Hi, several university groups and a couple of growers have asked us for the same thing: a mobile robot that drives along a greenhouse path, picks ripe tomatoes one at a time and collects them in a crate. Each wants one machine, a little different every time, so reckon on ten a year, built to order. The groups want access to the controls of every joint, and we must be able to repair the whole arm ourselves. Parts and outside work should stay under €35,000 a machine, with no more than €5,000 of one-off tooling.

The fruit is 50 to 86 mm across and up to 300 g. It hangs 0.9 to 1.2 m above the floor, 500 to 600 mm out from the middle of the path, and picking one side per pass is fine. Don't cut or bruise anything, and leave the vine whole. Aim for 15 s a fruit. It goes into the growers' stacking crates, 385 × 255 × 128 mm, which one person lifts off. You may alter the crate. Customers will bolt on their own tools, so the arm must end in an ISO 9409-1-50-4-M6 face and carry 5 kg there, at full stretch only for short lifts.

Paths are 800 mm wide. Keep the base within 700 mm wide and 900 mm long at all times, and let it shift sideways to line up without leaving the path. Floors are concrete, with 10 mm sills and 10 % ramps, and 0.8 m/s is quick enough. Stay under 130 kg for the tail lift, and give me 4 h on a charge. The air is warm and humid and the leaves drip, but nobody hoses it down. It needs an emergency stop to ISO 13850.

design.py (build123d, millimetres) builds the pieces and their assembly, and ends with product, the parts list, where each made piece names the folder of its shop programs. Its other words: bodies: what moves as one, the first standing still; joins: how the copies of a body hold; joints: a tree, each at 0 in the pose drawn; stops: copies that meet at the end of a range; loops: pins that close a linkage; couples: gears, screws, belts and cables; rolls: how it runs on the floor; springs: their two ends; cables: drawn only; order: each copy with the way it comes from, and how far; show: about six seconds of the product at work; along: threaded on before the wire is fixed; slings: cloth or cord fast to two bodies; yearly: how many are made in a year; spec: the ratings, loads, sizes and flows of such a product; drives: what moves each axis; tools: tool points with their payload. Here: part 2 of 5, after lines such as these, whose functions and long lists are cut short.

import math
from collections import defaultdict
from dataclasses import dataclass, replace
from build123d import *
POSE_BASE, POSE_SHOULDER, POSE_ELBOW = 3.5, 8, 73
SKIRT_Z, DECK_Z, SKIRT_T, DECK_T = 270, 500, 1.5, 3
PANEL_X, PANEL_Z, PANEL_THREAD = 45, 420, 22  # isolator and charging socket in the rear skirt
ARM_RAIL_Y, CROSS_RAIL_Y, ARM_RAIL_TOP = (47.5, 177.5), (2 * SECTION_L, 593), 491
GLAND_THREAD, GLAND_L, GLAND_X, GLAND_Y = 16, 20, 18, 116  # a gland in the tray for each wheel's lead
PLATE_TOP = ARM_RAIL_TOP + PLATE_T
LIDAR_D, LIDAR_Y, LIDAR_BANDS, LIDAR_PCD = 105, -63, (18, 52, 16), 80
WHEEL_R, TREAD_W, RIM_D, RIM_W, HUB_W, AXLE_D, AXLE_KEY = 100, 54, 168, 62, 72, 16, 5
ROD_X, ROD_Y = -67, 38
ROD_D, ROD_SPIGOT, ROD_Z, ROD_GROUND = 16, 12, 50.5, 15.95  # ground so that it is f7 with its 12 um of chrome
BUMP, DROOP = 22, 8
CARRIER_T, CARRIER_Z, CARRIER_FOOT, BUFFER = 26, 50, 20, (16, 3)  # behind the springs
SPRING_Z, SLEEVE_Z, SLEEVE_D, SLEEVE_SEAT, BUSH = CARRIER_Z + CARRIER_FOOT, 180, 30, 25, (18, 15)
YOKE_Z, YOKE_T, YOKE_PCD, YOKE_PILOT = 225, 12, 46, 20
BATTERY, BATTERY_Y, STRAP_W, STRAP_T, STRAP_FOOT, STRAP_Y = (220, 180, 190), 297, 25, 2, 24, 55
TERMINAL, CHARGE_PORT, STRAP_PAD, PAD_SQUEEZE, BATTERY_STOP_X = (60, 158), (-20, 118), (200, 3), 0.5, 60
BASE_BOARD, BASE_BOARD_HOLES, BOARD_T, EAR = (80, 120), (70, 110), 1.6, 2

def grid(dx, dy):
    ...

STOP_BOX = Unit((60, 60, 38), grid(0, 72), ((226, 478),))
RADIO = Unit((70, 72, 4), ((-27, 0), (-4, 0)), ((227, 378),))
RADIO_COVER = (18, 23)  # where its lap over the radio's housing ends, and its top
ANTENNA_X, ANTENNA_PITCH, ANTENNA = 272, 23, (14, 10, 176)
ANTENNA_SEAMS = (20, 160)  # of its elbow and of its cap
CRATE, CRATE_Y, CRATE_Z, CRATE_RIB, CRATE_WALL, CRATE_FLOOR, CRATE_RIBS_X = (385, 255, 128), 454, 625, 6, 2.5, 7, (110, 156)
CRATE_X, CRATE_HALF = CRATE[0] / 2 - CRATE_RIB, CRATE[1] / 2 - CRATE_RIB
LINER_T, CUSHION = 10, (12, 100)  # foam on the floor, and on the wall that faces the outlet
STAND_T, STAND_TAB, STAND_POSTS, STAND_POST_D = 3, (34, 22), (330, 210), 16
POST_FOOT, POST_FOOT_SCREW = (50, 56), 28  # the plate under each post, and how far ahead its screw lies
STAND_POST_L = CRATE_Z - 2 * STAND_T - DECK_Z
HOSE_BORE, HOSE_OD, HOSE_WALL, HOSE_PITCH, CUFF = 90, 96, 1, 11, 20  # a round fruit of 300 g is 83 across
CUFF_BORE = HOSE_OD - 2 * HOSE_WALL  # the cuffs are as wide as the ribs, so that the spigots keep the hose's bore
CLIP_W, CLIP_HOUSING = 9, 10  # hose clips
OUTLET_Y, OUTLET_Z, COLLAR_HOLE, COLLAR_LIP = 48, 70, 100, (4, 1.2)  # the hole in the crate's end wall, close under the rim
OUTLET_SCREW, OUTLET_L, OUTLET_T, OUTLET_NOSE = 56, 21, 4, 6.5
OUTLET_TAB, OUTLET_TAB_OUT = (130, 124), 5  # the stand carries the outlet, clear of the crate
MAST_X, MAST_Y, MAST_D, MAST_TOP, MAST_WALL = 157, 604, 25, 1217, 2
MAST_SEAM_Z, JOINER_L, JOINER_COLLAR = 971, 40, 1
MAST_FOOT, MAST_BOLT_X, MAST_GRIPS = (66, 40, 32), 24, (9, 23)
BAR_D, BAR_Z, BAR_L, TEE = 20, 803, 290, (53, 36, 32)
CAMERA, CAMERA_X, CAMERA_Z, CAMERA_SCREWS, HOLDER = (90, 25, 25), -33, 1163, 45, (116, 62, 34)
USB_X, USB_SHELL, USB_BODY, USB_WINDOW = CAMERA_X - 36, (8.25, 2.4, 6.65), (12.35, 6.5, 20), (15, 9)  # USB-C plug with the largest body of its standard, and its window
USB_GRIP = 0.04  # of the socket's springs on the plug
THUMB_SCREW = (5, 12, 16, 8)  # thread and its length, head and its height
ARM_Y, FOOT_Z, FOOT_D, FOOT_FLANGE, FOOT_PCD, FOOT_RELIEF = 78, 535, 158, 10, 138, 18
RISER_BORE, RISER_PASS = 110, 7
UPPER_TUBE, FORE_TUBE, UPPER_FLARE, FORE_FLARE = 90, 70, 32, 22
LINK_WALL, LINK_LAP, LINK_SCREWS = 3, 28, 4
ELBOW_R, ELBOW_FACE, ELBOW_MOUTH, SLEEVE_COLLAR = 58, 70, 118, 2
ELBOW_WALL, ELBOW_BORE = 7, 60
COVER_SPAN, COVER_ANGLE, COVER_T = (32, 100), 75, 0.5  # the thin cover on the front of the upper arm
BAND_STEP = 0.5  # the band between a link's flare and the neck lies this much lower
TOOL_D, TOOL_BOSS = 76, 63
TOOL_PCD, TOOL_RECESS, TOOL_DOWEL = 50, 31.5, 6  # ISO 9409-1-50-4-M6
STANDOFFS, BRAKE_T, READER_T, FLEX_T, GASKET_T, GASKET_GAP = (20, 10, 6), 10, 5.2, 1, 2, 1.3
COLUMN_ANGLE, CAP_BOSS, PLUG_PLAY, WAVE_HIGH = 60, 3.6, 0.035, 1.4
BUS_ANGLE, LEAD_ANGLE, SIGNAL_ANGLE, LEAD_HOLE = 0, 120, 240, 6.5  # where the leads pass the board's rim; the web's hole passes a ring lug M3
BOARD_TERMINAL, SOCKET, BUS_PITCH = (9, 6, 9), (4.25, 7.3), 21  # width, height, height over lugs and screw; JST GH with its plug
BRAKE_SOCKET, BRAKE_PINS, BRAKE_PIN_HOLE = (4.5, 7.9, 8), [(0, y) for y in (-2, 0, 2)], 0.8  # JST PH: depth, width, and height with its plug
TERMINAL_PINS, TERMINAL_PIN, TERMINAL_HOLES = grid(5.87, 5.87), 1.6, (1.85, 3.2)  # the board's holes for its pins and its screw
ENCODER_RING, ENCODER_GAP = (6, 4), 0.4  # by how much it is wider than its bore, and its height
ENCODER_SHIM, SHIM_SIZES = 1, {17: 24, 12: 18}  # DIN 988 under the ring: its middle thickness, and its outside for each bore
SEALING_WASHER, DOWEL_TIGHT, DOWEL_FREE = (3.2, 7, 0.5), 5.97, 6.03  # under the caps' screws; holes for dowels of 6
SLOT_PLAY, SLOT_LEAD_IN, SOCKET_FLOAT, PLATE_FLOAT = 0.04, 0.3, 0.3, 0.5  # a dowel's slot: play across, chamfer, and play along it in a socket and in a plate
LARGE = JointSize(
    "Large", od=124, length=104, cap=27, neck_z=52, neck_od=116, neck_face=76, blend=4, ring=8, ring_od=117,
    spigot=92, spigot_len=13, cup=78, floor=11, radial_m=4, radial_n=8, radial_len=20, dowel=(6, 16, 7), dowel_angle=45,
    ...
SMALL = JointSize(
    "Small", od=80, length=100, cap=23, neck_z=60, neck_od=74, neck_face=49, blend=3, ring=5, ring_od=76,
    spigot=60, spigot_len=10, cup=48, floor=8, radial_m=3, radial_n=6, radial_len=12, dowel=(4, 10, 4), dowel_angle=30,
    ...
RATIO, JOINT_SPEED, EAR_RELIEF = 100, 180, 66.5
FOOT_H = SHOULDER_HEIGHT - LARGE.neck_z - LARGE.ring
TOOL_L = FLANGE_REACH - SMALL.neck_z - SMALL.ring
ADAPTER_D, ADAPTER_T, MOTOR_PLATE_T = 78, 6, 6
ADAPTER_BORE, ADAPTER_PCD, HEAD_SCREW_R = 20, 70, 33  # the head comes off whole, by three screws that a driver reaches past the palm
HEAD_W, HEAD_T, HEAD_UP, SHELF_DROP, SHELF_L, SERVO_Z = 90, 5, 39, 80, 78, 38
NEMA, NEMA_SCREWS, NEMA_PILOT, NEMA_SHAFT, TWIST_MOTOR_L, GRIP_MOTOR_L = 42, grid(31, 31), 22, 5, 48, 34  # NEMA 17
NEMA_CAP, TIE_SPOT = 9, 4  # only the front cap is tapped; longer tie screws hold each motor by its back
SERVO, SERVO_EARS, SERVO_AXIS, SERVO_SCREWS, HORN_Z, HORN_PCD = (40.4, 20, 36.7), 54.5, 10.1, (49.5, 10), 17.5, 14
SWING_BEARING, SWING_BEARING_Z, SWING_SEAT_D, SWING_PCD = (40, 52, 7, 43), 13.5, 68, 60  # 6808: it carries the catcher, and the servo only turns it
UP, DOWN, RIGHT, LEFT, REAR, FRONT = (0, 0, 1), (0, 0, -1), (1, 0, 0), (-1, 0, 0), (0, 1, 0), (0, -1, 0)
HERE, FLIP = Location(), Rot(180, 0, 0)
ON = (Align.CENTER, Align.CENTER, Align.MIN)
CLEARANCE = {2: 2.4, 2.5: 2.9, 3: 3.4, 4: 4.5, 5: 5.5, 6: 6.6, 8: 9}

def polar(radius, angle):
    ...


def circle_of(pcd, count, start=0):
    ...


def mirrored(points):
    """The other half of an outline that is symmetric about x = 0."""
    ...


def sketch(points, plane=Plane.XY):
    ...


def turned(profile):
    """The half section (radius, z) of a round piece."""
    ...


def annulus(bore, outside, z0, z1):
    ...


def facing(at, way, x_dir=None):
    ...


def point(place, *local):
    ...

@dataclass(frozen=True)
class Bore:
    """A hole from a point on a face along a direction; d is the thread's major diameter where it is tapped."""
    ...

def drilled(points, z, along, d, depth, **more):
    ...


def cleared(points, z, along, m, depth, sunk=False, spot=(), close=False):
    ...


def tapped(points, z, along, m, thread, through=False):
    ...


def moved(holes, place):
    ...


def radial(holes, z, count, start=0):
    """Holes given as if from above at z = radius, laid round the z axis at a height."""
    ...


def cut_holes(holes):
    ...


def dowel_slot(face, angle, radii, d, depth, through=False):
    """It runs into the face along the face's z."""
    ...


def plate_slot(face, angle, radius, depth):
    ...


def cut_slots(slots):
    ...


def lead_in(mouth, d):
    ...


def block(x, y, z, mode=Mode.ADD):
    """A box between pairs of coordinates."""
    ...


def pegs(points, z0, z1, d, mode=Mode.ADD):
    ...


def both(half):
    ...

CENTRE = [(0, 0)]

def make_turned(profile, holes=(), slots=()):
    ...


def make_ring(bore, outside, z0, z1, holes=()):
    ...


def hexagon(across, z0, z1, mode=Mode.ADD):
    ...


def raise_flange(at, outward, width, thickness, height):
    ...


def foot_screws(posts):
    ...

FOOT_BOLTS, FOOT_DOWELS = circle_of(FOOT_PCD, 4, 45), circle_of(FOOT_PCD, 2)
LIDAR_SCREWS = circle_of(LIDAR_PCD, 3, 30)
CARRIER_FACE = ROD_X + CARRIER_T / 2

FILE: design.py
def carrier_plan():
    """Seen along the axle: across and up."""
    foot, top = ROD_Y + 15, YOKE_Z - BUMP - BUFFER[1]
    half = [(foot, CARRIER_Z, 3), (foot, SPRING_Z), (19, SPRING_Z, 4.5), (19, WHEEL_R + 18, 10), (10, WHEEL_R + 40, 20), (10, top)]
    return half + mirrored(half)


def carrier_holes():
    """The axle's seat, then those of the rods."""
    feet = [(y, SPRING_Z) for y in both(ROD_Y)]
    return drilled([(0, WHEEL_R)], CARRIER_T, DOWN, AXLE_D, CARRIER_T, reamed=True) + drilled(feet, CARRIER_T / 2, FRONT, ROD_SPIGOT, CARRIER_FOOT, reamed=True, sink=ROD_SPIGOT + 0.8)


def make_carrier():
    with BuildPart() as carrier:
        extrude(sketch(carrier_plan()), amount=CARRIER_T, dir=UP)
        cut_holes(carrier_holes())
        block(both(AXLE_KEY / 2), (WHEEL_R, WHEEL_R + AXLE_D / 2 + 2.3), (0, CARRIER_T), Mode.SUBTRACT)  # DIN 6885 keyway
    return carrier.part


def make_hub_stator():
    """Along z, outboard, from the middle of the tread."""
    inner = CARRIER_FACE - CARRIER_T
    with BuildPart() as stator:
        revolve(turned([(0, inner - 28), (4.5, inner - 28), (6.5, inner - 20), (6.5, inner - 11), (AXLE_D / 2 - 0.01, inner - 11),
                        (AXLE_D / 2 - 0.01, CARRIER_FACE), (15, CARRIER_FACE),
                        (15, -20), (68, -20), (68, 20), (15, 20), (15, 36), (0, 36)]), Axis.Z)
        block(both(AXLE_KEY / 2 - 0.01), (0, AXLE_D / 2 + 2), (inner + 3, CARRIER_FACE - 2))
    return stator.part


def make_hub_rotor():
    r, w, h = RIM_D / 2, RIM_W / 2, HUB_W / 2
    with BuildPart() as rotor:
        revolve(turned([(15.05, -h - 8), (34, -h - 8, 3), (37, -h), (66, -h, 3), (70, -w), (r, -w, 1.5), (r, w, 1.5), (70, w), (66, h, 3), (37, h), (35, h + 9, 3), (0, h + 9),
                        (0, 36.2), (15.05, 36.2), (15.05, 21), (69, 21), (69, -21), (15.05, -21)]), Axis.Z)
        for z in (-w - 2, w):  # heads of the cover screws
            pegs(circle_of(RIM_D - 14, 8), z, z + 2, 7)
    return rotor.part


def make_tyre():
    w = TREAD_W / 2
    return make_turned([(RIM_D / 2, -w), (WHEEL_R, -w, 4), (WHEEL_R, w, 4), (RIM_D / 2, w)])


# ================================================================ bought electrics
def cased(unit):
    """The box and its ears."""
    x, y, z = unit.size
    reach = [max(half, max(abs(p[i]) for p in unit.screws) + 5) for i, half in enumerate((x / 2, y / 2))]
    block(both(reach[0]), both(reach[1]), (0, EAR))
    block(both(x / 2), both(y / 2), (0, z))
    cut_holes(cleared(unit.screws, 0, UP, 4, EAR))


def make_unit(unit, fins=0, terminals=0):
    x, y, z = unit.size
    with BuildPart() as box:
        cased(unit)
        if fins:
            with Locations((0, 0, z - 8)):
                with GridLocations(x / (fins + 1), 0, fins, 1):
                    Box(x / (fins + 1) - 3, y, 8, align=ON, mode=Mode.SUBTRACT)
        if terminals:
            pegs([(x * (k + 0.5 - terminals / 2) / terminals, v) for k in range(terminals) for v in both(y / 2 - 8)], z, z + 5, 7)
    return box.part


def make_battery():
    with BuildPart() as battery:
        Box(*BATTERY, align=ON)
        fillet(battery.edges().filter_by(Axis.Y), 5)
        with Locations(*[facing((x, BATTERY[1] / 2, TERMINAL[1]), REAR) for x in both(TERMINAL[0])]):
            Cylinder(8, 8, align=ON)
        with Locations(facing((CHARGE_PORT[0], BATTERY[1] / 2, CHARGE_PORT[1]), REAR, RIGHT)):
            Box(20, 10, 8, align=ON)
    return battery.part


def make_stop_box():
    with BuildPart() as box:
        cased(STOP_BOX)
        fillet(box.edges().group_by(Axis.Z)[-1], 4)
    return box.part


def make_stop_head():
    return make_turned([(0, 0), (15, 0), (15, 3.5, 1), (11, 3.5), (11, 5), (15, 5, 1), (15, 18, 4), (0, 18)])


def make_radio_board():
    x, y, z = RADIO.size
    with BuildPart() as board:
        block(both(x / 2), both(y / 2), (0, EAR))
        block((-22, -8), (-30, -14), (EAR, 9))
        block((-22, -8), (12, 30), (EAR, 7))
        cut_holes(cleared(RADIO.screws, 0, UP, 4, EAR))
    return board.part


RADIO_SOCKETS = [Bore((RADIO.size[0] / 2, y, 11), (-1, 0, 0), 6, 7, thread=7) for y in (-ANTENNA_PITCH, 0, ANTENNA_PITCH)]


def make_radio_block():
    x, y, _ = RADIO.size
    with BuildPart() as radio:
        block((12, x / 2), both(y / 2), (EAR, 21))
        with Locations(*[facing((12, h.at[1], h.at[2]), h.along) for h in RADIO_SOCKETS]):
            Cylinder(4, 10, align=ON)
        cut_holes(RADIO_SOCKETS)
    return radio.part


def make_radio_cover():
    """It stands on the board and laps over the housing. It has two ways in, as the lead enters on the other side in the other copy."""
    end, side, (lap, top) = RADIO.size[0] / 2, RADIO.size[1] / 2, RADIO_COVER
    with BuildPart() as cover:
        block((-end, lap), both(side), (EAR, top))
        block((2 - end, 12), both(side - 2), (EAR, top - 2), Mode.SUBTRACT)
        block((12, lap), both(side), (EAR, top - 2), Mode.SUBTRACT)
        pegs(RADIO.screws, EAR, top - 1, 9)
        for y in both(21):
            block((-end, 2 - end), (y - 4, y + 4), (EAR, 18), Mode.SUBTRACT)
        cut_holes(cleared(RADIO.screws, top, DOWN, 4, top - EAR))
    return cover.part


def make_antenna():
    out = ANTENNA_X - RADIO.at[0][0] - RADIO.size[0] / 2
    with BuildPart() as antenna:
        block(both(ANTENNA[1] / 2), (-8, ANTENNA[2] - 8), (out - ANTENNA[0] / 2, out + ANTENNA[0] / 2))
        fillet(antenna.edges(), 3.5)
        with BuildSketch(*[Plane.XZ.offset(-y) for y in ANTENNA_SEAMS]) as seams:
            with Locations((0, out)):
                Rectangle(ANTENNA[1] + 2, ANTENNA[0] + 2)
                RectangleRounded(ANTENNA[1] - 1, ANTENNA[0] - 1, 3, mode=Mode.SUBTRACT)
        extrude(seams.sketch, amount=0.8, mode=Mode.SUBTRACT)
        pegs(CENTRE, 0, out, 9)
        pegs(CENTRE, -6, 0, 6)
    return antenna.part


def make_panel_part(switch):
    """The isolator with its grip, or the charging socket with its cap."""
    with BuildPart() as part:
        revolve(turned([(0, -34), (9, -34), (9, -12), (PANEL_THREAD / 2, -12), (PANEL_THREAD / 2, 0), (17, 0), (17, 4, 1), (12, 4), (12, 10, 1), (0, 10)]), Axis.Z)
        if switch:
            block(both(4), both(18), (10, 22))
    return part.part


def make_lit_button():
    return make_turned([(0, -28), (9, -28), (9, -12), (PANEL_THREAD / 2, -12), (PANEL_THREAD / 2, 0), (13, 0), (13, 3, 1), (11, 3), (11, 6, 2), (0, 6)])


def make_lidar_base():
    r, h = LIDAR_D / 2, LIDAR_BANDS[0]
    with BuildPart() as base:
        revolve(turned([(0, 0), (r, 0, 1), (r, h), (0, h)]), Axis.Z)
        pegs(LIDAR_SCREWS, 0, 8, 4, Mode.SUBTRACT)
    return base.part


def make_lidar_window():
    return make_ring(LIDAR_D - 8, LIDAR_D - 1, LIDAR_BANDS[0], sum(LIDAR_BANDS[:2]))


def make_lidar_cap():
    r, low, top = LIDAR_D / 2, sum(LIDAR_BANDS[:2]), sum(LIDAR_BANDS)
    with BuildPart() as cap:
        revolve(turned([(0, low), (r, low), (r, top - 2, 5), (r - 18, top), (0, top)]), Axis.Z)
        with Locations((0, 0, low + 5)):
            with PolarLocations(r, 60):
                Box(5, 1.8, 12, align=ON, mode=Mode.SUBTRACT)  # cooling flutes
    return cap.part


# ================================================================ crate, stand and mast
def stand_tabs():
    """Root and outward direction of the low tabs; the outlet's tab takes the place of the eighth."""
    width = STAND_TAB[0]
    ends = [((s * CRATE_X, t * (CRATE_HALF - 6 - width / 2), 0), (s, 0, 0)) for s, t in grid(2, 2) if s > 0 or t < 0]
    return ends + [((s * (CRATE_X - 6 - width / 2), t * CRATE_HALF, 0), (0, t, 0)) for s, t in grid(2, 2)]


STAND_WINDOW = (STAND_POSTS[0] - 40, STAND_POSTS[1] - 40, 15)
OUTLET_TAB_ROOT = -CRATE_X - OUTLET_TAB_OUT
OUTLET_TAB_FACE = OUTLET_TAB_ROOT - 2 * STAND_T
OUTLET_TAB_HOLES = [(OUTLET_Y, CUFF_BORE + 0.6), *((OUTLET_Y + y, CLEARANCE[4]) for y in both(OUTLET_SCREW))]


def make_crate_stand():
    with BuildPart() as stand:
        with BuildSketch():
            Rectangle(2 * CRATE_X, 2 * CRATE_HALF)
            with Locations((-CRATE_X, OUTLET_Y)):
                Rectangle(2 * OUTLET_TAB_OUT, OUTLET_TAB[0])
            RectangleRounded(*STAND_WINDOW, mode=Mode.SUBTRACT)
        extrude(amount=STAND_T)
        for at, outward in stand_tabs():
            raise_flange(at, outward, STAND_TAB[0], STAND_T, STAND_TAB[1] + STAND_T)
        raise_flange((OUTLET_TAB_ROOT, OUTLET_Y, 0), LEFT, OUTLET_TAB[0], STAND_T, OUTLET_TAB[1] + STAND_T)
        cut_holes([Bore((OUTLET_TAB_FACE, y, STAND_T + OUTLET_Z), RIGHT, d, STAND_T) for y, d in OUTLET_TAB_HOLES])
        cut_holes(cleared(grid(*STAND_POSTS), 0, UP, 5, STAND_T))
    return stand.part


def stand_post_profile():
    return [(0, 0), (STAND_POST_D / 2, 0, -0.5), (STAND_POST_D / 2, STAND_POST_L, -0.5), (0, STAND_POST_L)]


def stand_post_holes():
    return tapped(CENTRE, 0, UP, 5, 12) + tapped(CENTRE, STAND_POST_L, DOWN, 5, 12)


def make_stand_post():
    return make_turned(stand_post_profile(), stand_post_holes())


def make_post_foot():
    with BuildPart() as foot:
        with BuildSketch():
            with Locations((0, -POST_FOOT_SCREW / 2)):
                RectangleRounded(*POST_FOOT, 3)
        extrude(amount=STAND_T)
        cut_holes(cleared(CENTRE, 0, UP, 5, STAND_T) + cleared(foot_screws(CENTRE), 0, UP, 4, STAND_T))
    return foot.part


def make_crate():
    (length, width, height), x, y = CRATE, CRATE_X, CRATE_HALF
    low, belt = STAND_TAB[1] + 2, height - 29
    with BuildPart() as crate:
        with BuildSketch():
            RectangleRounded(2 * x, 2 * y, 6)
        extrude(amount=height)
        with BuildSketch(Plane.XY.offset(height - 6)):
            RectangleRounded(length, width, 8)
        extrude(amount=6)
        for s in both(1):
            for rib, foot in zip((*CRATE_RIBS_X, x - 7), (0, low, low)):
                block((s * rib - 1.2, s * rib + 1.2), both(width / 2 - 1), (foot, height - 6))
            block((s * CRATE_RIBS_X[0], s * (x - 6)), both(width / 2 - 1), (belt, belt + 2.4))
            block(both(length / 2 - 1), (s * (y - 6), s * (y - 8.4)), (low, height - 6))
        block(both(x - 7 - STAND_TAB[0]), both(width / 2 - 1), (0, 2.4))  # the foot rib runs up to the stand's tabs
        block(both(length / 2 - 1), (-60, -57.6), (0, height - 6))
        with BuildSketch(Plane.XY.offset(CRATE_FLOOR), Plane.XY.offset(4 - height)):  # the room, and the hollow under the floor
            RectangleRounded(2 * (x - CRATE_WALL), 2 * (y - CRATE_WALL), 4)
        extrude(amount=height, mode=Mode.SUBTRACT)
        cut_holes([Bore((-x, OUTLET_Y, OUTLET_Z), RIGHT, COLLAR_HOLE, CRATE_WALL)])
    return crate.part


def make_crate_collar():
    """A soft edging for the hole; z points out of the crate."""
    r, hole, (inside, outside) = CUFF_BORE / 2, COLLAR_HOLE / 2, COLLAR_LIP
    return make_turned([(r, -CRATE_WALL - 4, 1), (hole + inside, -CRATE_WALL - 4, 1.5), (hole + inside, -CRATE_WALL), (hole, -CRATE_WALL), (hole, 0),
                        (hole + outside, 0), (hole + outside, 1.5, -0.8), (r, 1.5, 1)])


CRATE_ROOM = (2 * (CRATE_X - CRATE_WALL), 2 * (CRATE_HALF - CRATE_WALL))


def make_crate_cushion():
    with BuildPart() as cushion:
        with BuildSketch():
            RectangleRounded(CRATE_ROOM[1] - 10, CUSHION[1], 2)
        extrude(amount=CUSHION[0])
    return cushion.part


def make_crate_liner():
    with BuildPart() as liner:
        with BuildSketch():
            RectangleRounded(CRATE_ROOM[0] - 10, CRATE_ROOM[1] - 2, 8)
        extrude(amount=LINER_T)
    return liner.part


def hose_spigot(z0, z1):
    """Its bore is the hose's, and flares at the end, so that the fruit meets no step."""
    r, outside = HOSE_BORE / 2, CUFF_BORE / 2 + 0.04
    return turned([(r, z0), (outside, z0), (outside, z1, -0.3), (r + 0.8, z1), (r, z1 - 5)])


def make_hose_outlet():
    """Its nose passes through the stand's tab and ends just outside the crate's collar."""
    with BuildPart() as outlet:
        with BuildSketch():
            Circle(CUFF_BORE / 2 + 4)
            SlotOverall(2 * OUTLET_SCREW + 14, 30)
            Circle(HOSE_BORE / 2, mode=Mode.SUBTRACT)
        extrude(amount=-OUTLET_T)
        revolve(annulus(HOSE_BORE, CUFF_BORE, -OUTLET_T - OUTLET_NOSE, -OUTLET_T), Axis.Z)
        revolve(hose_spigot(0, OUTLET_L), Axis.Z)
        cut_holes(cleared(grid(2 * OUTLET_SCREW, 0), 0, DOWN, 4, OUTLET_T))
    return outlet.part


def make_hose_clamp():
    inside = HOSE_OD
    with BuildPart() as clamp:
        revolve(annulus(inside, inside + 1.4, *both(CLIP_W / 2)), Axis.Z)
        block((inside / 2 + 0.3, inside / 2 + 8), both(9), both(CLIP_HOUSING / 2))  # worm housing
    return clamp.part


FOOT_OFFSET = CROSS_RAIL_Y[1] - MAST_Y
MAST_SEAT = MAST_D + 0.2


def mast_foot_plan():
    x, (front, back) = MAST_FOOT[0] / 2, (-MAST_FOOT[1] / 2 - 1, MAST_FOOT[1] / 2 - 1)
    return [(-x, front, 4), (x, front, 4), (x, back, -14), (-x, back, -14)]


def mast_foot_holes():
    grips = [h for z in MAST_GRIPS for h in tapped([(0, MAST_FOOT[1] / 2 - 1)], z, FRONT, 6, MAST_FOOT[1] / 2 - 1 - MAST_SEAT / 2 + 0.6, True)]
    return cleared([(x, FOOT_OFFSET) for x in both(MAST_BOLT_X)], MAST_FOOT[2], DOWN, 6, MAST_FOOT[2]) + grips


def make_mast_foot():
    with BuildPart() as foot:
        extrude(sketch(mast_foot_plan()), amount=MAST_FOOT[2], dir=UP)
        Hole(MAST_SEAT / 2)
        cut_holes(mast_foot_holes())
    return foot.part


TEE_END, BAR_SEAT, BAR_DEPTH = TEE[1] / 2 - TEE[0], BAR_D + 0.5, 16


def mast_tee_plan():
    y = TEE[1] / 2
    return [(TEE_END, -y, 2), (y, -y, 8), (y, y, 8), (TEE_END, y, 2)]


def mast_tee_holes():
    y, z = TEE[1] / 2, TEE[2] / 2
    socket = drilled([(TEE_END, 0)], z, (1, 0, 0), BAR_SEAT, BAR_DEPTH, through=False)
    return socket + tapped([(0, y)], z, (0, -1, 0), 5, y - MAST_SEAT / 2 + 0.5, True) + tapped([(TEE_END + BAR_DEPTH / 2, y)], z, (0, -1, 0), 5, y - BAR_SEAT / 2 + 0.5, True)


def make_mast_tee():
    with BuildPart() as tee:
        extrude(sketch(mast_tee_plan()), amount=TEE[2], dir=UP)
        Hole(MAST_SEAT / 2)
        cut_holes(mast_tee_holes())
    return tee.part


MAST_SPAN, MAST_TOP_SPAN = (0, MAST_SEAM_Z - DECK_Z), (0, MAST_TOP - MAST_SEAM_Z - JOINER_COLLAR)


def make_mast(span):
    return make_ring(MAST_D - 2 * MAST_WALL, MAST_D, *span)


def joiner_profile():
    plug, collar, bore, end = MAST_D / 2 - MAST_WALL - 0.1, MAST_D / 2 - 0.8, 7.5, JOINER_COLLAR + JOINER_L
    return [(bore, -JOINER_L), (plug, -JOINER_L, -0.8), (plug, 0), (collar, 0), (collar, JOINER_COLLAR), (plug, JOINER_COLLAR), (plug, end, -0.8), (bore, end)]


def make_mast_joiner():
    return make_turned(joiner_profile())


def make_thumb_screw():
    m, length, head, height = THUMB_SCREW
    return make_turned([(0, -length), (m / 2, -length, -0.5), (m / 2, 0), (head / 2, 0, -0.8), (head / 2, height, -0.8), (0, height)])


def make_cross_bar():
    return make_ring(BAR_D - 2 * MAST_WALL, BAR_D, 0, BAR_L)


HOLDER_END, HOLDER_FRONT = 22, -44
CAMERA_BACK = HOLDER_FRONT + CAMERA[1] - 1


def make_camera_holder():
    length, depth, height = HOLDER
    with BuildPart() as holder:
        block((HOLDER_END - length, HOLDER_END), (HOLDER_FRONT, CAMERA_BACK + 4), both(height / 2))
        block((-18, HOLDER_END), (HOLDER_FRONT, HOLDER_FRONT + depth), both(height / 2))
        fillet(holder.edges().filter_by(Axis.Z), 3)
        pegs(CENTRE, *both(height / 2), MAST_D + 0.4, Mode.SUBTRACT)
        with BuildSketch(Plane.XZ.offset(-CAMERA_BACK)):
            with Locations((CAMERA_X, 0)):
                SlotOverall(CAMERA[0] + 1, CAMERA[2] + 1)
        extrude(amount=CAMERA[1], mode=Mode.SUBTRACT)
        with BuildSketch(Plane.XZ.offset(-CAMERA_BACK)):
            with Locations((USB_X, 0)):
                RectangleRounded(*USB_WINDOW, 2)
        extrude(amount=-depth, mode=Mode.SUBTRACT)
        back = HOLDER_FRONT + depth
        cut_holes(cleared([(CAMERA_X + x, back) for x in both(CAMERA_SCREWS / 2)], 0, (0, -1, 0), 3, back - CAMERA_BACK, spot=(6.5, back - CAMERA_BACK - 3)))
        cut_holes([Bore((HOLDER_END, 0, 0), (-1, 0, 0), 5.5, 11, spot=(6, 6))])
    return holder.part


def make_camera():
    """Its back lies on z = 0."""
    with BuildPart() as camera:
        with BuildSketch():
            SlotOverall(CAMERA[0], CAMERA[2])
        extrude(amount=CAMERA[1])
        with BuildSketch(Plane.XY.offset(CAMERA[1])):
            SlotOverall(CAMERA[0] - 4, CAMERA[2] - 4)
        extrude(amount=-1.5, mode=Mode.SUBTRACT)
        pegs(grid(CAMERA_SCREWS, 0), 0, 4, 3, Mode.SUBTRACT)
        with BuildSketch():
            with Locations((USB_X - CAMERA_X, 0)):
                SlotOverall(USB_SHELL[0] - USB_GRIP, USB_SHELL[1] - USB_GRIP)
        extrude(amount=USB_SHELL[2] + 0.3, mode=Mode.SUBTRACT)
    return camera.part


def make_camera_plug():
    """Its shell points to +z from its body."""
    with BuildPart() as plug:
        for (width, height, length), sense in ((USB_SHELL, 1), (USB_BODY, -1)):
            with BuildSketch():
                SlotOverall(width, height)
            extrude(amount=sense * length)
    return plug.part


def make_camera_glass():
    with BuildPart() as glass:
        with BuildSketch(Plane.XY.offset(CAMERA[1] - 1.5)):
            SlotOverall(CAMERA[0] - 4, CAMERA[2] - 4)
        extrude(amount=1.5)
        pegs([(x, 0) for x in (-32, -17, 4, 33)], CAMERA[1] - 0.8, CAMERA[1], 9, Mode.SUBTRACT)
    return glass.part


# ================================================================ arm joints
def neck_plane(j):
    """On the neck's face, with z into the neck."""
    return facing((j.neck_face, 0, j.neck_z), (-1, 0, 0), (0, 1, 0))


def socket_screws(j, outside):
    """Radial screws of a socket whose mouth lies on z = 0 and which runs toward +z; they hold the plug in, and share the torque with the dowel."""
    wall = (outside - j.spigot) / 2 + 0.5
    return radial(cleared(CENTRE, outside / 2, DOWN, j.radial_m, wall, sunk=True), j.spigot_len / 2, j.radial_n, socket_start(j))


def socket_slot(j, mouth):
    """The spigot alone centres a plug; its dowel runs in this slot, which is open to the bore."""
    d, length, pressed = j.dowel
    return dowel_slot(mouth, j.dowel_angle, (j.spigot / 2 - d / 2, j.dowel_r + SOCKET_FLOAT), d, length - pressed + 1)


def plug_dowel(j, shoulder, through):
    """At the joint's peak torque the dowel alone would bear 105 N/mm2 of shear in the large joints, and 130 in the small."""
    d, _, pressed = j.dowel
    return drilled([polar(j.dowel_r, -j.dowel_angle)], shoulder, UP, d - 0.03, pressed, reamed=True, through=through)


def socket_start(j):
    return 180 / j.radial_n * (j.radial_n % 4 == 0)


def plug_threads(j, shoulder):
    """Threads of a plug that points to -z from its shoulder."""
    wall = (j.spigot - j.cup) / 2 + 0.3
    return radial(tapped(CENTRE, j.spigot / 2, DOWN, j.radial_m, wall, True), shoulder - j.spigot_len / 2, j.radial_n, socket_start(j))


def housing_bores(j):
    """Diameter and depth of each step from the output face."""
    steps = [(j.mouth, j.seat), (j.body, j.body_end + 1), (j.stator, j.stack_z + j.stack), (j.winding_room, j.web_z),
             (j.bearing_seat, j.bearing_z + j.bearing[2] + WAVE_HIGH), (j.bearing[1] - 3, j.web_end)]
    return [step for step, following in zip(steps, steps[1:] + [(0, 0)]) if step[0] != following[0]]


def cable_slot(j):
    """Floor, and the heights of its two ends."""
    return j.body / 2 + 3 + 2 * (j is LARGE), j.neck_z - 8, j.neck_z + j.spigot / 2 - 2


def housing_front_holes(j):
    return tapped(circle_of(j.flange_pcd, j.bolts), j.seat, UP, j.bolt_m, j.bolt_len - j.flange_t + 2)


def brake_screws(j):
    return circle_of(j.brake_pcd, 3, COLUMN_ANGLE)


def housing_rear_holes(j):
    fixings = tapped(columns(j), j.web_end, DOWN, 3, 7) + tapped(brake_screws(j), j.web_end, DOWN, j.in_m, j.web, True)
    return fixings + drilled([polar(j.lead_r, LEAD_ANGLE)], j.web_end, DOWN, LEAD_HOLE, j.web)


def make_housing_form(j):
    """Barrel and neck with their blend, longer than the housing at every end."""
    with BuildPart() as form:
        pegs(CENTRE, -20, j.length + 20, j.od)
        with Locations(facing((0, 0, j.neck_z), (1, 0, 0), (0, 0, 1))):
            Cylinder(j.neck_od / 2, j.neck_face + 10, align=ON)
        fillet(form.edges().filter_by(GeomType.BSPLINE), j.blend)
    return form.part


def make_housing(j):
    floor, low, high = cable_slot(j)
    with BuildPart() as housing:
        add(make_housing_form(j))
        block((j.neck_face, j.od), both(j.od), (-30, j.length + 30), Mode.SUBTRACT)
        relief = 2 * min(EAR_RELIEF, j.od / 2 + 4.5)  # the neck's ears stand round the cap and the output ring
        pegs(CENTRE, -30, 0, relief, Mode.SUBTRACT)
        pegs(CENTRE, j.length, j.length + 30, relief, Mode.SUBTRACT)
        steps, start = [], 0
        for d, depth in housing_bores(j):
            steps += [(d / 2, start), (d / 2, depth)]
            start = depth
        revolve(turned([(0, 0), *steps, (j.room / 2, j.web_end), (j.room / 2, j.length), (0, j.length)]), Axis.Z, mode=Mode.SUBTRACT)
        with Locations(neck_plane(j)):
            Cylinder(j.spigot / 2, j.spigot_len + 1, align=ON, mode=Mode.SUBTRACT)
        lead_in(neck_plane(j), j.spigot)
        lead_in(HERE, j.mouth)
        lead_in(Pos(0, 0, j.seat), j.body)
        with BuildSketch(Plane.YZ.offset(floor)):
            with Locations((0, (low + high) / 2)):
                SlotOverall(high - low, j.slot, rotation=90)
        extrude(amount=j.neck_face - floor, mode=Mode.SUBTRACT)
        cut_holes(housing_front_holes(j) + housing_rear_holes(j) + moved(socket_screws(j, j.neck_od), neck_plane(j)))
        cut_slots([socket_slot(j, neck_plane(j))])
    return housing.part


def output_flange_profile(j):
    plug, end, skirt, tube = j.spigot / 2 - PLUG_PLAY, -j.ring - j.spigot_len, j.skirt / 2, j.tail[0] / 2 + 0.01
    return [(j.cup / 2, end, -0.5), (plug, end, -0.8), (plug, -j.ring), (j.ring_od / 2, -j.ring, -0.4), (j.ring_od / 2, -1, -0.4), (skirt, -1), (skirt, j.seal + 1.5, -0.8),
            (j.top / 2 + 0.8, j.seal + 1.5), (j.top / 2 + 0.8, 2.5), (j.out_d / 2, 2.5, -0.4), (j.out_d / 2, 0), (j.shaft / 2 + 2, 0), (j.shaft / 2 + 2, -2),
            (tube, -2, -0.15), (tube, -j.floor, -0.4), (j.cup / 2, -j.floor)]


def output_flange_holes(j):
    return cleared(circle_of(j.out_pcd, j.bolts, 180 / j.bolts), -j.floor, UP, j.bolt_m, j.floor) + plug_threads(j, -j.ring) + plug_dowel(j, -j.ring, True)


def make_output_flange(j):
    return make_turned(output_flange_profile(j), output_flange_holes(j))


def journals(j):
    """Diameter, from and to: in the output flange, and for the encoder's shim and ring and the bearing."""
    return (j.journal, -j.floor, -2), (j.journal, j.shim_z, j.plate_z)


def centre_tube_profile(j, stock=0):
    (d, start, front), (_, rear, end) = journals(j)
    bore, r, journal = j.tube / 2 - j.tube_wall, j.tube / 2, d / 2 + stock
    return [(bore, start), (journal, start, -0.3), (journal, front), (r, front), (r, rear), (journal, rear), (journal, end, -0.3), (bore, end)]


def make_centre_tube(j):
    return make_turned(centre_tube_profile(j))


def rotor_journals(j):
    """Diameter, from and to: for the bearing, and for the brake's hub and the encoder's ring."""
    return (j.bearing[0] + 0.008, j.bearing_z, j.web_end + 0.5), (j.brake_seat - 0.04, j.web_end + 1, j.web_end + BRAKE_T + 3)


def rotor_shaft_profile(j, stock=0):
    bore, start, seat = j.shaft_bore / 2, j.input_end - 4, j.rotor_bore / 2 - 0.02
    (journal, brake), hub_end = (d / 2 + stock for d, *_ in rotor_journals(j)), j.stack_z + j.stack + 2.5
    return [(j.in_d / 2, start, -0.4), (seat + 1.5, start, -0.3), (seat + 1.5, j.stack_z - 2), (seat, j.stack_z - 2), (seat, hub_end, -0.5),
            (j.shoulder / 2, hub_end), (j.shoulder / 2, j.bearing_z),
            (journal, j.bearing_z), (journal, j.web_end + 0.5), (brake, j.web_end + 1), (brake, j.web_end + BRAKE_T + 3, -0.3), (bore, j.web_end + BRAKE_T + 3),
            (bore, j.input_end), (j.in_d / 2, j.input_end)]


def rotor_shaft_holes(j):
    top = j.stack_z + j.stack + 2.5
    return cleared(circle_of(j.in_pcd, 6), top, DOWN, j.in_m, top - j.input_end, spot=(2 * j.in_m, top - j.input_end - j.in_len + 4))


def make_rotor_shaft(j):
    with BuildPart() as shaft:
        revolve(turned(rotor_shaft_profile(j)), Axis.Z)
        block((j.brake_flat, j.brake_seat), both(j.brake_seat), (j.web_end + 1, j.web_end + BRAKE_T + 3), Mode.SUBTRACT)
        cut_holes(rotor_shaft_holes(j))
    return shaft.part

def make_reducer_housing(j):
    with BuildPart() as case:
        revolve(turned([(j.out_d / 2 + 0.3, 3), (j.top / 2, 3, -0.8), (j.top / 2, j.seat - j.flange_t), (j.flange_od / 2, j.seat - j.flange_t),
                        (j.flange_od / 2, j.seat), (j.body / 2 - 0.015, j.seat),
                        (j.body / 2 - 0.015, j.body_end, -0.8), (j.shaft / 2 + 0.3, j.body_end), (j.shaft / 2 + 0.3, j.seat - 2), (j.out_d / 2 + 0.3, j.seat - 2)]), Axis.Z)
        cut_holes(cleared(circle_of(j.flange_pcd, j.bolts), j.seat, DOWN, j.bolt_m, j.flange_t))
    return case.part


def reducer_threads(j):
    """In the output, and in the input shaft."""
    return (drilled(circle_of(j.out_pcd, j.bolts, 180 / j.bolts), 0, UP, j.bolt_m, 1.5 * j.bolt_m + 0.5), drilled(circle_of(j.in_pcd, 6), j.input_end, DOWN, j.in_m, 5))


def make_reducer_output(j):
    r = j.out_d / 2 - 0.015
    return make_turned([(j.shaft / 2 + 0.3, 0), (r, 0, -0.5), (r, j.seat - 2.3), (j.shaft / 2 + 0.3, j.seat - 2.3)], reducer_threads(j)[0])


def make_reducer_input(j):
    r = j.in_d / 2 - 0.015
    return make_turned([(j.bore / 2, -1), (j.shaft / 2, -1, -0.5), (j.shaft / 2, j.body_end + 0.4), (r, j.body_end + 0.4), (r, j.input_end, -0.4),
                        (j.bore / 2, j.input_end)], reducer_threads(j)[1])


def make_stator(j):
    with BuildPart() as stack:
        revolve(annulus(j.gap_d, j.stator - 0.04, j.stack_z, j.stack_z + j.stack), Axis.Z)
        with Locations((0, 0, j.stack_z)):
            with PolarLocations(j.gap_d / 2, 18):
                Box(2.4, 1.2, j.stack, align=ON, mode=Mode.SUBTRACT)  # slot mouths
    return stack.part


def make_winding(j):
    """The end turns on one side of the stack."""
    tall, inner, outer = (j.winding - j.stack) / 2, j.gap_d / 2 + 1.3, j.stator / 2 - j.rim
    with BuildPart() as winding:
        revolve(turned([(inner, 0), (outer, 0), (outer, tall, -1.4), (inner, tall, -1.4)]), Axis.Z)
        with Locations((0, 0, tall / 4)):
            with PolarLocations((inner + outer) / 2, 18):
                Box(outer - inner + 2, 1, tall, align=ON, mode=Mode.SUBTRACT)  # between the coils
    return winding.part


def make_rotor(j):
    outer = j.gap_d / 2 - 0.6
    with BuildPart() as rotor:
        revolve(annulus(j.rotor_bore, 2 * outer, j.stack_z - 2, j.stack_z + j.stack + 2), Axis.Z)
        with Locations((0, 0, j.stack_z - 2)):
            with PolarLocations(outer, 20):
                Box(4, 0.5, j.stack + 4, align=ON, mode=Mode.SUBTRACT)  # between the magnets
    return rotor.part


def make_lip_seal(j):
    lip, r = j.skirt / 2 - 0.02, j.mouth / 2
    return make_turned([(lip, 2), (lip + 2, 1), (r, 1), (r, j.seal + 1, -0.5), (r - 1.5, j.seal + 1), (r - 1.5, 2.5), (lip + 2, 2.5), (lip + 1.5, j.seal), (lip, j.seal - 1)])


def make_brake_body(j):
    hub, z = j.brake_seat / 2 + 3.3, j.web_end
    profile = [(hub, z), (j.brake / 2, z), (j.brake / 2, z + BRAKE_T), (hub, z + BRAKE_T), (hub, z + 3.7), (j.disc / 2 + 0.5, z + 3.7), (j.disc / 2 + 0.5, z + 1.3), (hub, z + 1.3)]
    return make_turned(profile, cleared(brake_screws(j), z, UP, j.in_m, BRAKE_T))


def make_brake_disc(j):
    bore, z = j.brake_seat / 2, j.web_end
    hub, end = bore + 3, z + BRAKE_T + 0.5
    with BuildPart() as disc:
        revolve(turned([(bore, z + 1), (hub, z + 1), (hub, z + 1.5), (j.disc / 2, z + 1.5), (j.disc / 2, z + 3.5), (hub, z + 3.5), (hub, end), (bore, end)]), Axis.Z)
        block((j.brake_flat + 0.02, bore + 0.5), both(6), (z + 1, end))  # the flat that takes the torque
    return disc.part


def make_motor_encoder_ring(j):
    z = j.web_end + BRAKE_T
    return make_ring(j.brake_seat - 0.06, j.brake_seat + 12, z + 0.5, z + 3.5)  # a light press; it keeps the brake's hub on its flat


def make_motor_encoder_reader(j):
    z, screws = j.web_end + BRAKE_T, brake_screws(j)
    with BuildPart() as reader:
        revolve(annulus(j.tube + 3, j.brake - 2, z + 4, z + READER_T), Axis.Z)
        pegs(screws, z, z + 4, j.in_m + 2.2)
        cut_holes(cleared(screws, z, UP, j.in_m, READER_T))
    return reader.part


def tail_screws(j):
    """Those of the plate above, and those of the encoder's reader below."""
    pcd = 2 * j.tail_r - 6
    return circle_of(pcd, 3, COLUMN_ANGLE), circle_of(pcd, 2, 90)


def tail_seat_profile(j):
    seat, floor = j.tail[1] / 2, j.plate_z - j.tail[2]
    return [(seat - 1.5, j.tail_z), (j.tail_r, j.tail_z, -0.3), (j.tail_r, j.plate_z, -0.3), (seat, j.plate_z, -0.3), (seat, floor), (seat - 1.5, floor)]


def tail_seat_holes(j):
    return tapped(sum(tail_screws(j), []), j.plate_z, DOWN, 2, j.plate_z - j.tail_z, True)


def make_tail_seat(j):
    """It carries the centre tube's bearing and the encoder's reader on one axis."""
    return make_turned(tail_seat_profile(j), tail_seat_holes(j))


def make_encoder_shim(j):
    """It is picked for each joint, and takes up the 0.8 either way by which the parts between ring and reader may stray; the air gap then holds within 0.1."""
    return make_ring(j.tail[0] + 0.1, SHIM_SIZES[j.tail[0]], 0, ENCODER_SHIM)


def make_joint_encoder_ring(j):
    return make_ring(j.journal - 0.02, j.tail[0] + ENCODER_RING[0], j.ring_z, j.ring_z + ENCODER_RING[1])


def make_joint_encoder_reader(j):
    return make_ring(j.tail[0] + 2, 2 * j.tail_r, j.tail_z - BOARD_T, j.tail_z, cleared(tail_screws(j)[1], j.tail_z, DOWN, 2, BOARD_T))


def columns(j):
    return circle_of(2 * j.column, 3, COLUMN_ANGLE)


BOARD_TURN = Rot(0, 0, LEAD_ANGLE - 90) * Rot(0, 180, 0)  # the chips face the brake; every terminal and socket faces the cap


def on_board(points):
    return [tuple(point(BOARD_TURN, x, y, 0))[:2] for x, y in points]


def connections(j):
    """Each terminal and socket: its piece, the angle of its notch, and its place outward and across. Only the brake's plug has three ways, so that its 48 V fits no signal lead."""
    near, far, (outer, pitch, middle) = j.tail_r + 4.1, j.tail_r + 10.8, j.phases
    terminal, two, three, five = "Board terminal", "Two-way socket", "Three-way socket", "Five-way socket"
    return {"48 V": (terminal, BUS_ANGLE, near + 2.4, -BUS_PITCH / 2), "Ground": (terminal, BUS_ANGLE, near + 2.4, BUS_PITCH / 2),
            "Phase U": (terminal, LEAD_ANGLE, outer, -pitch), "Phase V": (terminal, LEAD_ANGLE, middle, 0), "Phase W": (terminal, LEAD_ANGLE, outer, pitch),
            "CAN from the neck": (two, BUS_ANGLE, near, 0), "CAN from the tube": (two, BUS_ANGLE, far, 0), "Brake": (three, SIGNAL_ANGLE, near + 4, 13.6),
            "Motor encoder": (five, SIGNAL_ANGLE, near, 0), "Joint encoder": (five, SIGNAL_ANGLE, far, 0)}


def connection_at(j, name):
    _, angle, out, across = connections(j)[name]
    return Rot(0, 0, angle) * Pos(out, across, j.board_top)


def notches(j):
    return [polar(j.notch[0], angle) for angle in (BUS_ANGLE, LEAD_ANGLE, SIGNAL_ANGLE)]


def make_servo_board(j):
    with BuildPart() as board:
        with BuildSketch():
            Circle(j.board / 2)
            Circle(j.board_hole / 2, mode=Mode.SUBTRACT)
            with Locations(*on_board(notches(j))):
                Circle(j.notch[1], mode=Mode.SUBTRACT)
        extrude(amount=BOARD_T)
        cut_holes(drilled(on_board(columns(j)), 0, UP, 3.2, BOARD_T))
        terminals = [connection_at(j, name) for name, (piece, *_) in connections(j).items() if piece == "Board terminal"]
        for places, d in zip((TERMINAL_PINS, CENTRE), TERMINAL_HOLES):
            cut_holes(drilled(on_board([tuple(point(at, x, y, 0))[:2] for at in terminals for x, y in places]), 0, UP, d, BOARD_T))
        cut_holes(drilled(on_board([tuple(point(connection_at(j, "Brake"), x, y, 0))[:2] for x, y in BRAKE_PINS]), 0, UP, BRAKE_PIN_HOLE, BOARD_T))
    return board.part


def make_board_terminal():
    width, height, top = BOARD_TERMINAL
    with BuildPart() as terminal:
        Box(width, width, height, align=ON)
        pegs(CENTRE, height, top, 7)
        pegs(TERMINAL_PINS, -2.5, 0, TERMINAL_PIN)
    return terminal.part


def make_signal_socket(ways):
    """JST GH, with its keyed plug in it."""
    depth, height = SOCKET
    with BuildPart() as socket:
        Box(depth, 1.25 * ways + 3.25, 4, align=ON)
        Box(depth - 1, 1.25 * ways + 1.25, height, align=ON)
    return socket.part


def make_brake_socket():
    """JST PH, with its keyed plug in it."""
    depth, width, height = BRAKE_SOCKET
    with BuildPart() as header:
        Box(depth, width, 6, align=ON)
        Box(depth - 1, width - 2, height, align=ON)
        pegs(BRAKE_PINS, -3.4, 0, 0.5)
    return header.part


def make_flexible_plate(j):
    with BuildPart() as plate:
        with BuildSketch():
            Circle(j.tail_r)
            with PolarLocations(j.column / 2, 3, COLUMN_ANGLE):
                SlotCenterToCenter(j.column, 8)
            Circle(j.tail[1] / 2 - 1.5, mode=Mode.SUBTRACT)
        extrude(amount=FLEX_T)
        cut_holes(cleared(columns(j), 0, UP, 3, FLEX_T, close=True) + cleared(tail_screws(j)[0], 0, UP, 2, FLEX_T))
    return plate.part


def make_cap_gasket(j):
    return make_ring(j.room + 0.4, j.od - 2.6, 0, GASKET_T)


def make_cap(j):
    r, inner, rim, top, foot = j.od / 2, j.room / 2 + 0.3, j.length + GASKET_GAP, j.length + j.cap, j.cap_foot
    panel = j.column - 5
    with BuildPart() as cap:
        revolve(turned([(0, top - 3), (inner, top - 3, 3), (inner, rim), (r - 1, rim), (r - 1, j.length + 0.3), (r, j.length + 0.3), (r, top, 6), (panel, top),
                        (panel - 1.5, top - 0.8), (0, top - 0.8)]), Axis.Z)
        pegs(columns(j), foot, top - 2, SEALING_WASHER[1] + 3)
        cut_holes(cleared(columns(j), top, DOWN, 3, top - foot, spot=(SEALING_WASHER[1] + 0.4, top - foot - CAP_BOSS)))
    return cap.part


# ================================================================ foot and links
def riser_profile():
    r, h = FOOT_D / 2, FOOT_Z - PLATE_TOP
    return [(RISER_BORE / 2, 0, -0.5), (r, 0, -0.5), (r, h, -0.5), (RISER_BORE / 2, h, -0.5)]


def riser_holes():
    """One dowel locates it; the other passes free."""
    h = FOOT_Z - PLATE_TOP
    gland = tapped([(0, FOOT_D / 2)], h / 2, (0, -1, 0), GLAND_THREAD, (FOOT_D - RISER_BORE) / 2 + 1, True)
    return cleared(FOOT_BOLTS, h, DOWN, 8, h) + drilled(FOOT_DOWELS[:1], h, DOWN, DOWEL_FREE, h, reamed=True) + drilled(FOOT_DOWELS[1:], h, DOWN, RISER_PASS, h) + gland


def make_riser():
    return make_turned(riser_profile(), riser_holes())


def make_gland():
    with BuildPart() as gland:
        hexagon(20, 0, 5)
        revolve(turned([(0, -10), (GLAND_THREAD / 2, -10), (GLAND_THREAD / 2, 0), (9, 0), (9, GLAND_L, 3), (0, GLAND_L)]), Axis.Z)
        Hole(5.5)
    return gland.part


def foot_profile():
    r, neck, bore = FOOT_D / 2, LARGE.neck_od / 2, FOOT_H - LARGE.spigot_len - 1
    return [(42, 0, -0.5), (r, 0, -0.5), (r, FOOT_FLANGE + 2, 3), (neck, FOOT_FLANGE + 18, 16), (neck, FOOT_H, -0.5), (LARGE.spigot / 2, FOOT_H, -0.5),
            (LARGE.spigot / 2, bore), (42, bore)]


FOOT_SOCKET = facing((0, 0, FOOT_H), DOWN, polar(1, -POSE_BASE))
FOOT_RECESS = (44, LARGE.neck_od / 2 + 1, FOOT_FLANGE + 5)  # width, distance from the axis and floor of the flat in front


def foot_holes():
    return cleared(FOOT_BOLTS, 0, UP, 8, FOOT_FLANGE) + drilled(FOOT_DOWELS[:1], 0, UP, DOWEL_FREE, FOOT_FLANGE, reamed=True) + moved(socket_screws(LARGE, LARGE.neck_od), FOOT_SOCKET)


def foot_slots():
    """For the base joint's dowel, and for the load plate's second dowel."""
    return socket_slot(LARGE, FOOT_SOCKET), plate_slot(HERE, 180, FOOT_PCD / 2, FOOT_FLANGE)


def make_arm_foot():
    width, back, floor = FOOT_RECESS
    with BuildPart() as foot:
        revolve(turned(foot_profile()), Axis.Z)
        with BuildSketch(Plane.XY.offset(FOOT_FLANGE)):  # scallops for the bolts and dowels
            with PolarLocations(FOOT_PCD / 2 + 10, 4, 45):
                SlotCenterToCenter(20, FOOT_RELIEF)
            with PolarLocations(FOOT_PCD / 2 + 10, 2):
                SlotCenterToCenter(20, 13)
        extrude(amount=FOOT_H, mode=Mode.SUBTRACT)
        with BuildSketch(Plane.XY.offset(floor)):
            with Locations((0, -back - 20)):
                RectangleRounded(width, 40, 6.5)
        extrude(amount=FOOT_H, mode=Mode.SUBTRACT)
        cut_holes(foot_holes())
        cut_slots(foot_slots())
    return foot.part


def lap_screws(tube, z, female):
    """Screws of a bonded lap: countersunk in the tube, tapped in the end piece."""
    r = tube / 2
    holes = cleared(CENTRE, r, DOWN, 4, LINK_WALL + 0.2, sunk=True) if not female else tapped(CENTRE, r - LINK_WALL, DOWN, 4, 5.3, True)
    return radial(holes, z, LINK_SCREWS)


def link_end_profile(j, tube, flare):
    """The plug points to -z; the flare runs out into the tube at z = flare."""
    plug, lap, r, end = j.spigot / 2 - PLUG_PLAY, tube / 2 - LINK_WALL - 0.1, j.ring_od / 2, flare + LINK_LAP
    inner, band = tube / 2 - LINK_WALL - 5, j.ring - 1
    outside = [(j.cup / 2, -j.spigot_len, -0.5), (plug, -j.spigot_len, -0.8), (plug, 0), (r - BAND_STEP, 0, -0.4), (r - BAND_STEP, band), (r, band),
               (r, 0.45 * flare, 0.45 * flare), (tube / 2, 0.85 * flare, 0.33 * flare), (tube / 2, flare), (lap, flare), (lap, end, -0.8), (inner, end)]
    return outside + [(inner, 6), (j.cup / 2, 3)]


def link_end_holes(j, tube, flare):
    return plug_threads(j, 0) + plug_dowel(j, 0, False) + lap_screws(tube, flare + LINK_LAP / 2, True)


def link_tube_holes(tube, length):
    return lap_screws(tube, LINK_LAP / 2, False) + lap_screws(tube, length - LINK_LAP / 2, False)


def make_link_tube(tube, length):
    return make_ring(tube - 2 * LINK_WALL, tube, 0, length, link_tube_holes(tube, length))


def make_link_end(j, tube, flare):
    return make_turned(link_end_profile(j, tube, flare), link_end_holes(j, tube, flare))


def make_arm_cover():
    """It lies on the upper arm's tube, about +x."""
    with BuildPart() as cover:
        revolve(annulus(UPPER_TUBE, UPPER_TUBE + 2 * COVER_T, *COVER_SPAN).rotate(Axis.Z, -COVER_ANGLE / 2), Axis.Z, COVER_ANGLE)
    return cover.part


ELBOW_LAP = 26


def elbow_sleeve_profile():
    plug, lap, r, inner = ELBOW_BORE / 2 - PLUG_PLAY, FORE_TUBE / 2 - LINK_WALL - 0.1, FORE_TUBE / 2, ELBOW_BORE / 2 - 5
    return [(inner, -ELBOW_LAP), (plug, -ELBOW_LAP, -0.8), (plug, 0), (r, 0), (r, SLEEVE_COLLAR), (lap, SLEEVE_COLLAR), (lap, SLEEVE_COLLAR + LINK_LAP, -0.8),
            (r - LINK_WALL - 5, SLEEVE_COLLAR + LINK_LAP), (r - LINK_WALL - 5, 6), (inner, 3)]


def elbow_sleeve_holes():
    return radial(tapped(CENTRE, ELBOW_BORE / 2, DOWN, 4, 5.3, True), -ELBOW_LAP / 2, LINK_SCREWS) + lap_screws(FORE_TUBE, SLEEVE_COLLAR + LINK_LAP / 2, True)


def make_elbow_sleeve():
    return make_turned(elbow_sleeve_profile(), elbow_sleeve_holes())


ELBOW_SOCKET = facing((0, 0, ELBOW_FACE), DOWN, (1, 0, 0))
ELBOW_OUT = facing((ELBOW_MOUTH, 0, 0), (1, 0, 0), (0, 0, 1))
ELBOW_NOSE = FORE_TUBE / 2 + 1


def elbow_holes():
    nose = radial(cleared(CENTRE, ELBOW_NOSE, DOWN, 4, ELBOW_NOSE - ELBOW_BORE / 2 + 0.3, sunk=True), -ELBOW_LAP / 2, LINK_SCREWS)
    return moved(socket_screws(LARGE, 2 * ELBOW_R), ELBOW_SOCKET), moved(nose, ELBOW_OUT)


def make_elbow_form(stock=0):
    """A dome on the elbow's axis, z, that flows into the forearm, x."""
    with BuildPart() as form:
        revolve(turned([(0, -ELBOW_R), (ELBOW_R, -ELBOW_R, ELBOW_R), (ELBOW_R, ELBOW_FACE + stock), (0, ELBOW_FACE + stock)]).rotate(Axis.Z, 180), Axis.Z)
        revolve(sketch([(12, 0), (12, ELBOW_R - 3), (88, ELBOW_NOSE, 80), (ELBOW_MOUTH + stock, ELBOW_NOSE), (ELBOW_MOUTH + stock, 0)]), Axis.X)
        fillet(form.edges().filter_by(GeomType.BSPLINE), 14)
    return form.part


def make_elbow_room(beyond=0):
    inner, neck, nose = ELBOW_R - ELBOW_WALL, LARGE.spigot / 2 - 4, ELBOW_BORE / 2 - 3
    with BuildPart() as room:
        revolve(turned([(0, -inner), (inner, -inner, inner), (inner, 36, 10), (neck, 50, 10), (neck, ELBOW_FACE + beyond), (0, ELBOW_FACE + beyond)]).rotate(Axis.Z, 180), Axis.Z)
        revolve(sketch([(12, 0), (12, inner - 3.5), (86, nose, 60), (ELBOW_MOUTH + beyond, nose), (ELBOW_MOUTH + beyond, 0)]), Axis.X)
    return room.part


def make_elbow():
    with BuildPart() as elbow:
        add(make_elbow_form())
        add(make_elbow_room(1), mode=Mode.SUBTRACT)
        pegs(CENTRE, ELBOW_FACE - LARGE.spigot_len - 1, ELBOW_FACE, LARGE.spigot, Mode.SUBTRACT)
        cut_holes([Bore((ELBOW_MOUTH, 0, 0), (-1, 0, 0), ELBOW_BORE, ELBOW_LAP + 1), *elbow_holes()[0], *elbow_holes()[1]])
        lead_in(ELBOW_SOCKET, LARGE.spigot)
        lead_in(ELBOW_OUT * FLIP, ELBOW_BORE)
        cut_slots([socket_slot(LARGE, ELBOW_SOCKET)])
    return elbow.part


TOOL_SCREWS, TOOL_PIN = circle_of(TOOL_PCD, 4, 45), [(TOOL_PCD / 2, 0)]


def tool_flange_profile():
    r, bore = TOOL_D / 2, SMALL.spigot_len + 1
    return [(SMALL.spigot / 2, 0, -0.5), (r, 0, -0.4), (r, TOOL_L - 7, 3), (TOOL_BOSS / 2, TOOL_L - 7), (TOOL_BOSS / 2, TOOL_L, -0.5),
            (TOOL_RECESS / 2, TOOL_L, -0.5), (TOOL_RECESS / 2, TOOL_L - 6),
            (10, TOOL_L - 6), (10, 24), (26, 24), (26, bore), (SMALL.spigot / 2, bore)]


def tool_flange_holes():
    return socket_screws(SMALL, TOOL_D) + tapped(TOOL_SCREWS, TOOL_L, DOWN, 6, 12) + drilled(TOOL_PIN, TOOL_L, DOWN, TOOL_DOWEL, 7, reamed=True, through=False)


def make_tool_flange():
    return make_turned(tool_flange_profile(), tool_flange_holes(), [socket_slot(SMALL, HERE)])


# ================================================================ head
ADAPTER_SCREWS, HEAD_SCREWS = circle_of(ADAPTER_PCD, 3, 60), [polar(HEAD_SCREW_R, angle) for angle in (0, 150, 210)]
ADAPTER_SLOT, MOTOR_PLATE_SLOT = (plate_slot(Pos(0, 0, z), 0, TOOL_PCD / 2, t) for z, t in ((0, ADAPTER_T), (-MOTOR_PLATE_T, MOTOR_PLATE_T)))  # for the flange's dowel


def adapter_profile():
    pilot, bore = TOOL_RECESS / 2 - 0.02, ADAPTER_BORE / 2
    return [(bore, -4), (pilot, -4, -0.5), (pilot, 0), (ADAPTER_D / 2, 0, -0.5), (ADAPTER_D / 2, ADAPTER_T, -0.5), (bore, ADAPTER_T, -0.5)]


def adapter_holes():
    return cleared(TOOL_SCREWS, ADAPTER_T, DOWN, 6, ADAPTER_T, sunk=True) + tapped(ADAPTER_SCREWS, ADAPTER_T, DOWN, 4, ADAPTER_T, True)


def make_adapter():
    return make_turned(adapter_profile(), adapter_holes(), [ADAPTER_SLOT])


def motor_plate_profile():
    """The twist motor's back lies on z = 0."""
    pilot, back = ADAPTER_BORE / 2 - 0.02, -MOTOR_PLATE_T
    return [(6, back - 4), (pilot, back - 4, -0.5), (pilot, back), (ADAPTER_D / 2, back, -0.5), (ADAPTER_D / 2, 0, -0.5), (6, 0)]


def motor_plate_holes():
    return (cleared(NEMA_SCREWS, -MOTOR_PLATE_T, UP, 3, MOTOR_PLATE_T, spot=(6, TIE_SPOT), close=True) + cleared(ADAPTER_SCREWS, 0, DOWN, 4, MOTOR_PLATE_T)
            + tapped(HEAD_SCREWS, 0, DOWN, 4, MOTOR_PLATE_T, True))


def make_motor_plate():
    return make_turned(motor_plate_profile(), motor_plate_holes(), [MOTOR_PLATE_SLOT])


SERVO_MID = SERVO_AXIS - SERVO[0] / 2
SERVO_HOLES = [(SERVO_MID + x, y) for x, y in grid(*SERVO_SCREWS)]
SERVO_EAR_T = 2.5
SERVO_PLACE = facing((SERVO_EAR_T - SHELF_DROP, 0, SERVO_Z), (-1, 0, 0), (0, 1, 0))
SWING_SCREWS, SWING_SEAT_Z = circle_of(SWING_PCD, 3), SWING_BEARING_Z - 1


def make_head_bracket():
    y, under = HEAD_W / 2, -SHELF_DROP - HEAD_T
    with BuildPart() as bracket:
        extrude(sketch([(under, -y), (HEAD_UP, -y, 18), (HEAD_UP, y, 18), (under, y)]), amount=HEAD_T, dir=UP)
        extrude(sketch([(-y, 0), (y, 0), (y, SHELF_L, 28), (-y, SHELF_L, 28)], Plane.YZ.offset(under)), amount=HEAD_T, dir=(1, 0, 0))
        for side in both(y - 2):
            extrude(sketch([(-SHELF_DROP, HEAD_T), (28 - SHELF_DROP, HEAD_T), (-SHELF_DROP, HEAD_T + 32)], Plane.XZ.offset(side)), amount=2, both=True)
        with Locations(SERVO_PLACE * Pos(SERVO_MID, 0, SERVO_EAR_T)):
            Box(SERVO[0] + 0.6, SERVO[1] + 0.6, HEAD_T, align=ON, mode=Mode.SUBTRACT)
        with Locations(*[SERVO_PLACE * Pos(x, y, SERVO_EAR_T + HEAD_T) for x, y in SWING_SCREWS]):
            Cylinder(4.5, SWING_SEAT_Z - SERVO_EAR_T - HEAD_T, align=ON)
        extrude(sketch(stepper_plan(0.3)), amount=HEAD_T, dir=UP, mode=Mode.SUBTRACT)
        cut_holes(cleared(HEAD_SCREWS, 0, UP, 4, HEAD_T) + drilled(ADAPTER_SCREWS, 0, UP, 8.5, HEAD_T))
        cut_holes(moved(cleared(SERVO_HOLES, SERVO_EAR_T, UP, 3, HEAD_T) + cleared(SWING_SCREWS, SERVO_EAR_T, UP, 3, SWING_SEAT_Z - SERVO_EAR_T), SERVO_PLACE))
    return bracket.part


def stepper_plan(room=0):
    half = NEMA / 2 + room
    return [(x, y, -4) for x, y in ((-half, -half), (half, -half), (half, half), (-half, half))]


STEPPER_THREADS = drilled(NEMA_SCREWS, 0, DOWN, 3, NEMA_CAP)


def make_stepper(length, shaft):
    """Its face lies on z = 0."""
    with BuildPart() as motor:
        extrude(sketch(stepper_plan()), amount=length, dir=DOWN)
        pegs(CENTRE, 0, 2, NEMA_PILOT - 0.05)
        pegs(CENTRE, -20, 2, shaft + 0.1, Mode.SUBTRACT)
        cut_holes(STEPPER_THREADS + cleared(NEMA_SCREWS, -length, UP, 3, length - NEMA_CAP, close=True))
    return motor.part


def make_twist_shaft():
    with BuildPart() as shaft:
        pegs(CENTRE, -19.9, 21.5, NEMA_SHAFT - 0.02)
        block((NEMA_SHAFT / 2 - 0.5, NEMA_SHAFT), both(NEMA_SHAFT), (6, 22), Mode.SUBTRACT)
    return shaft.part
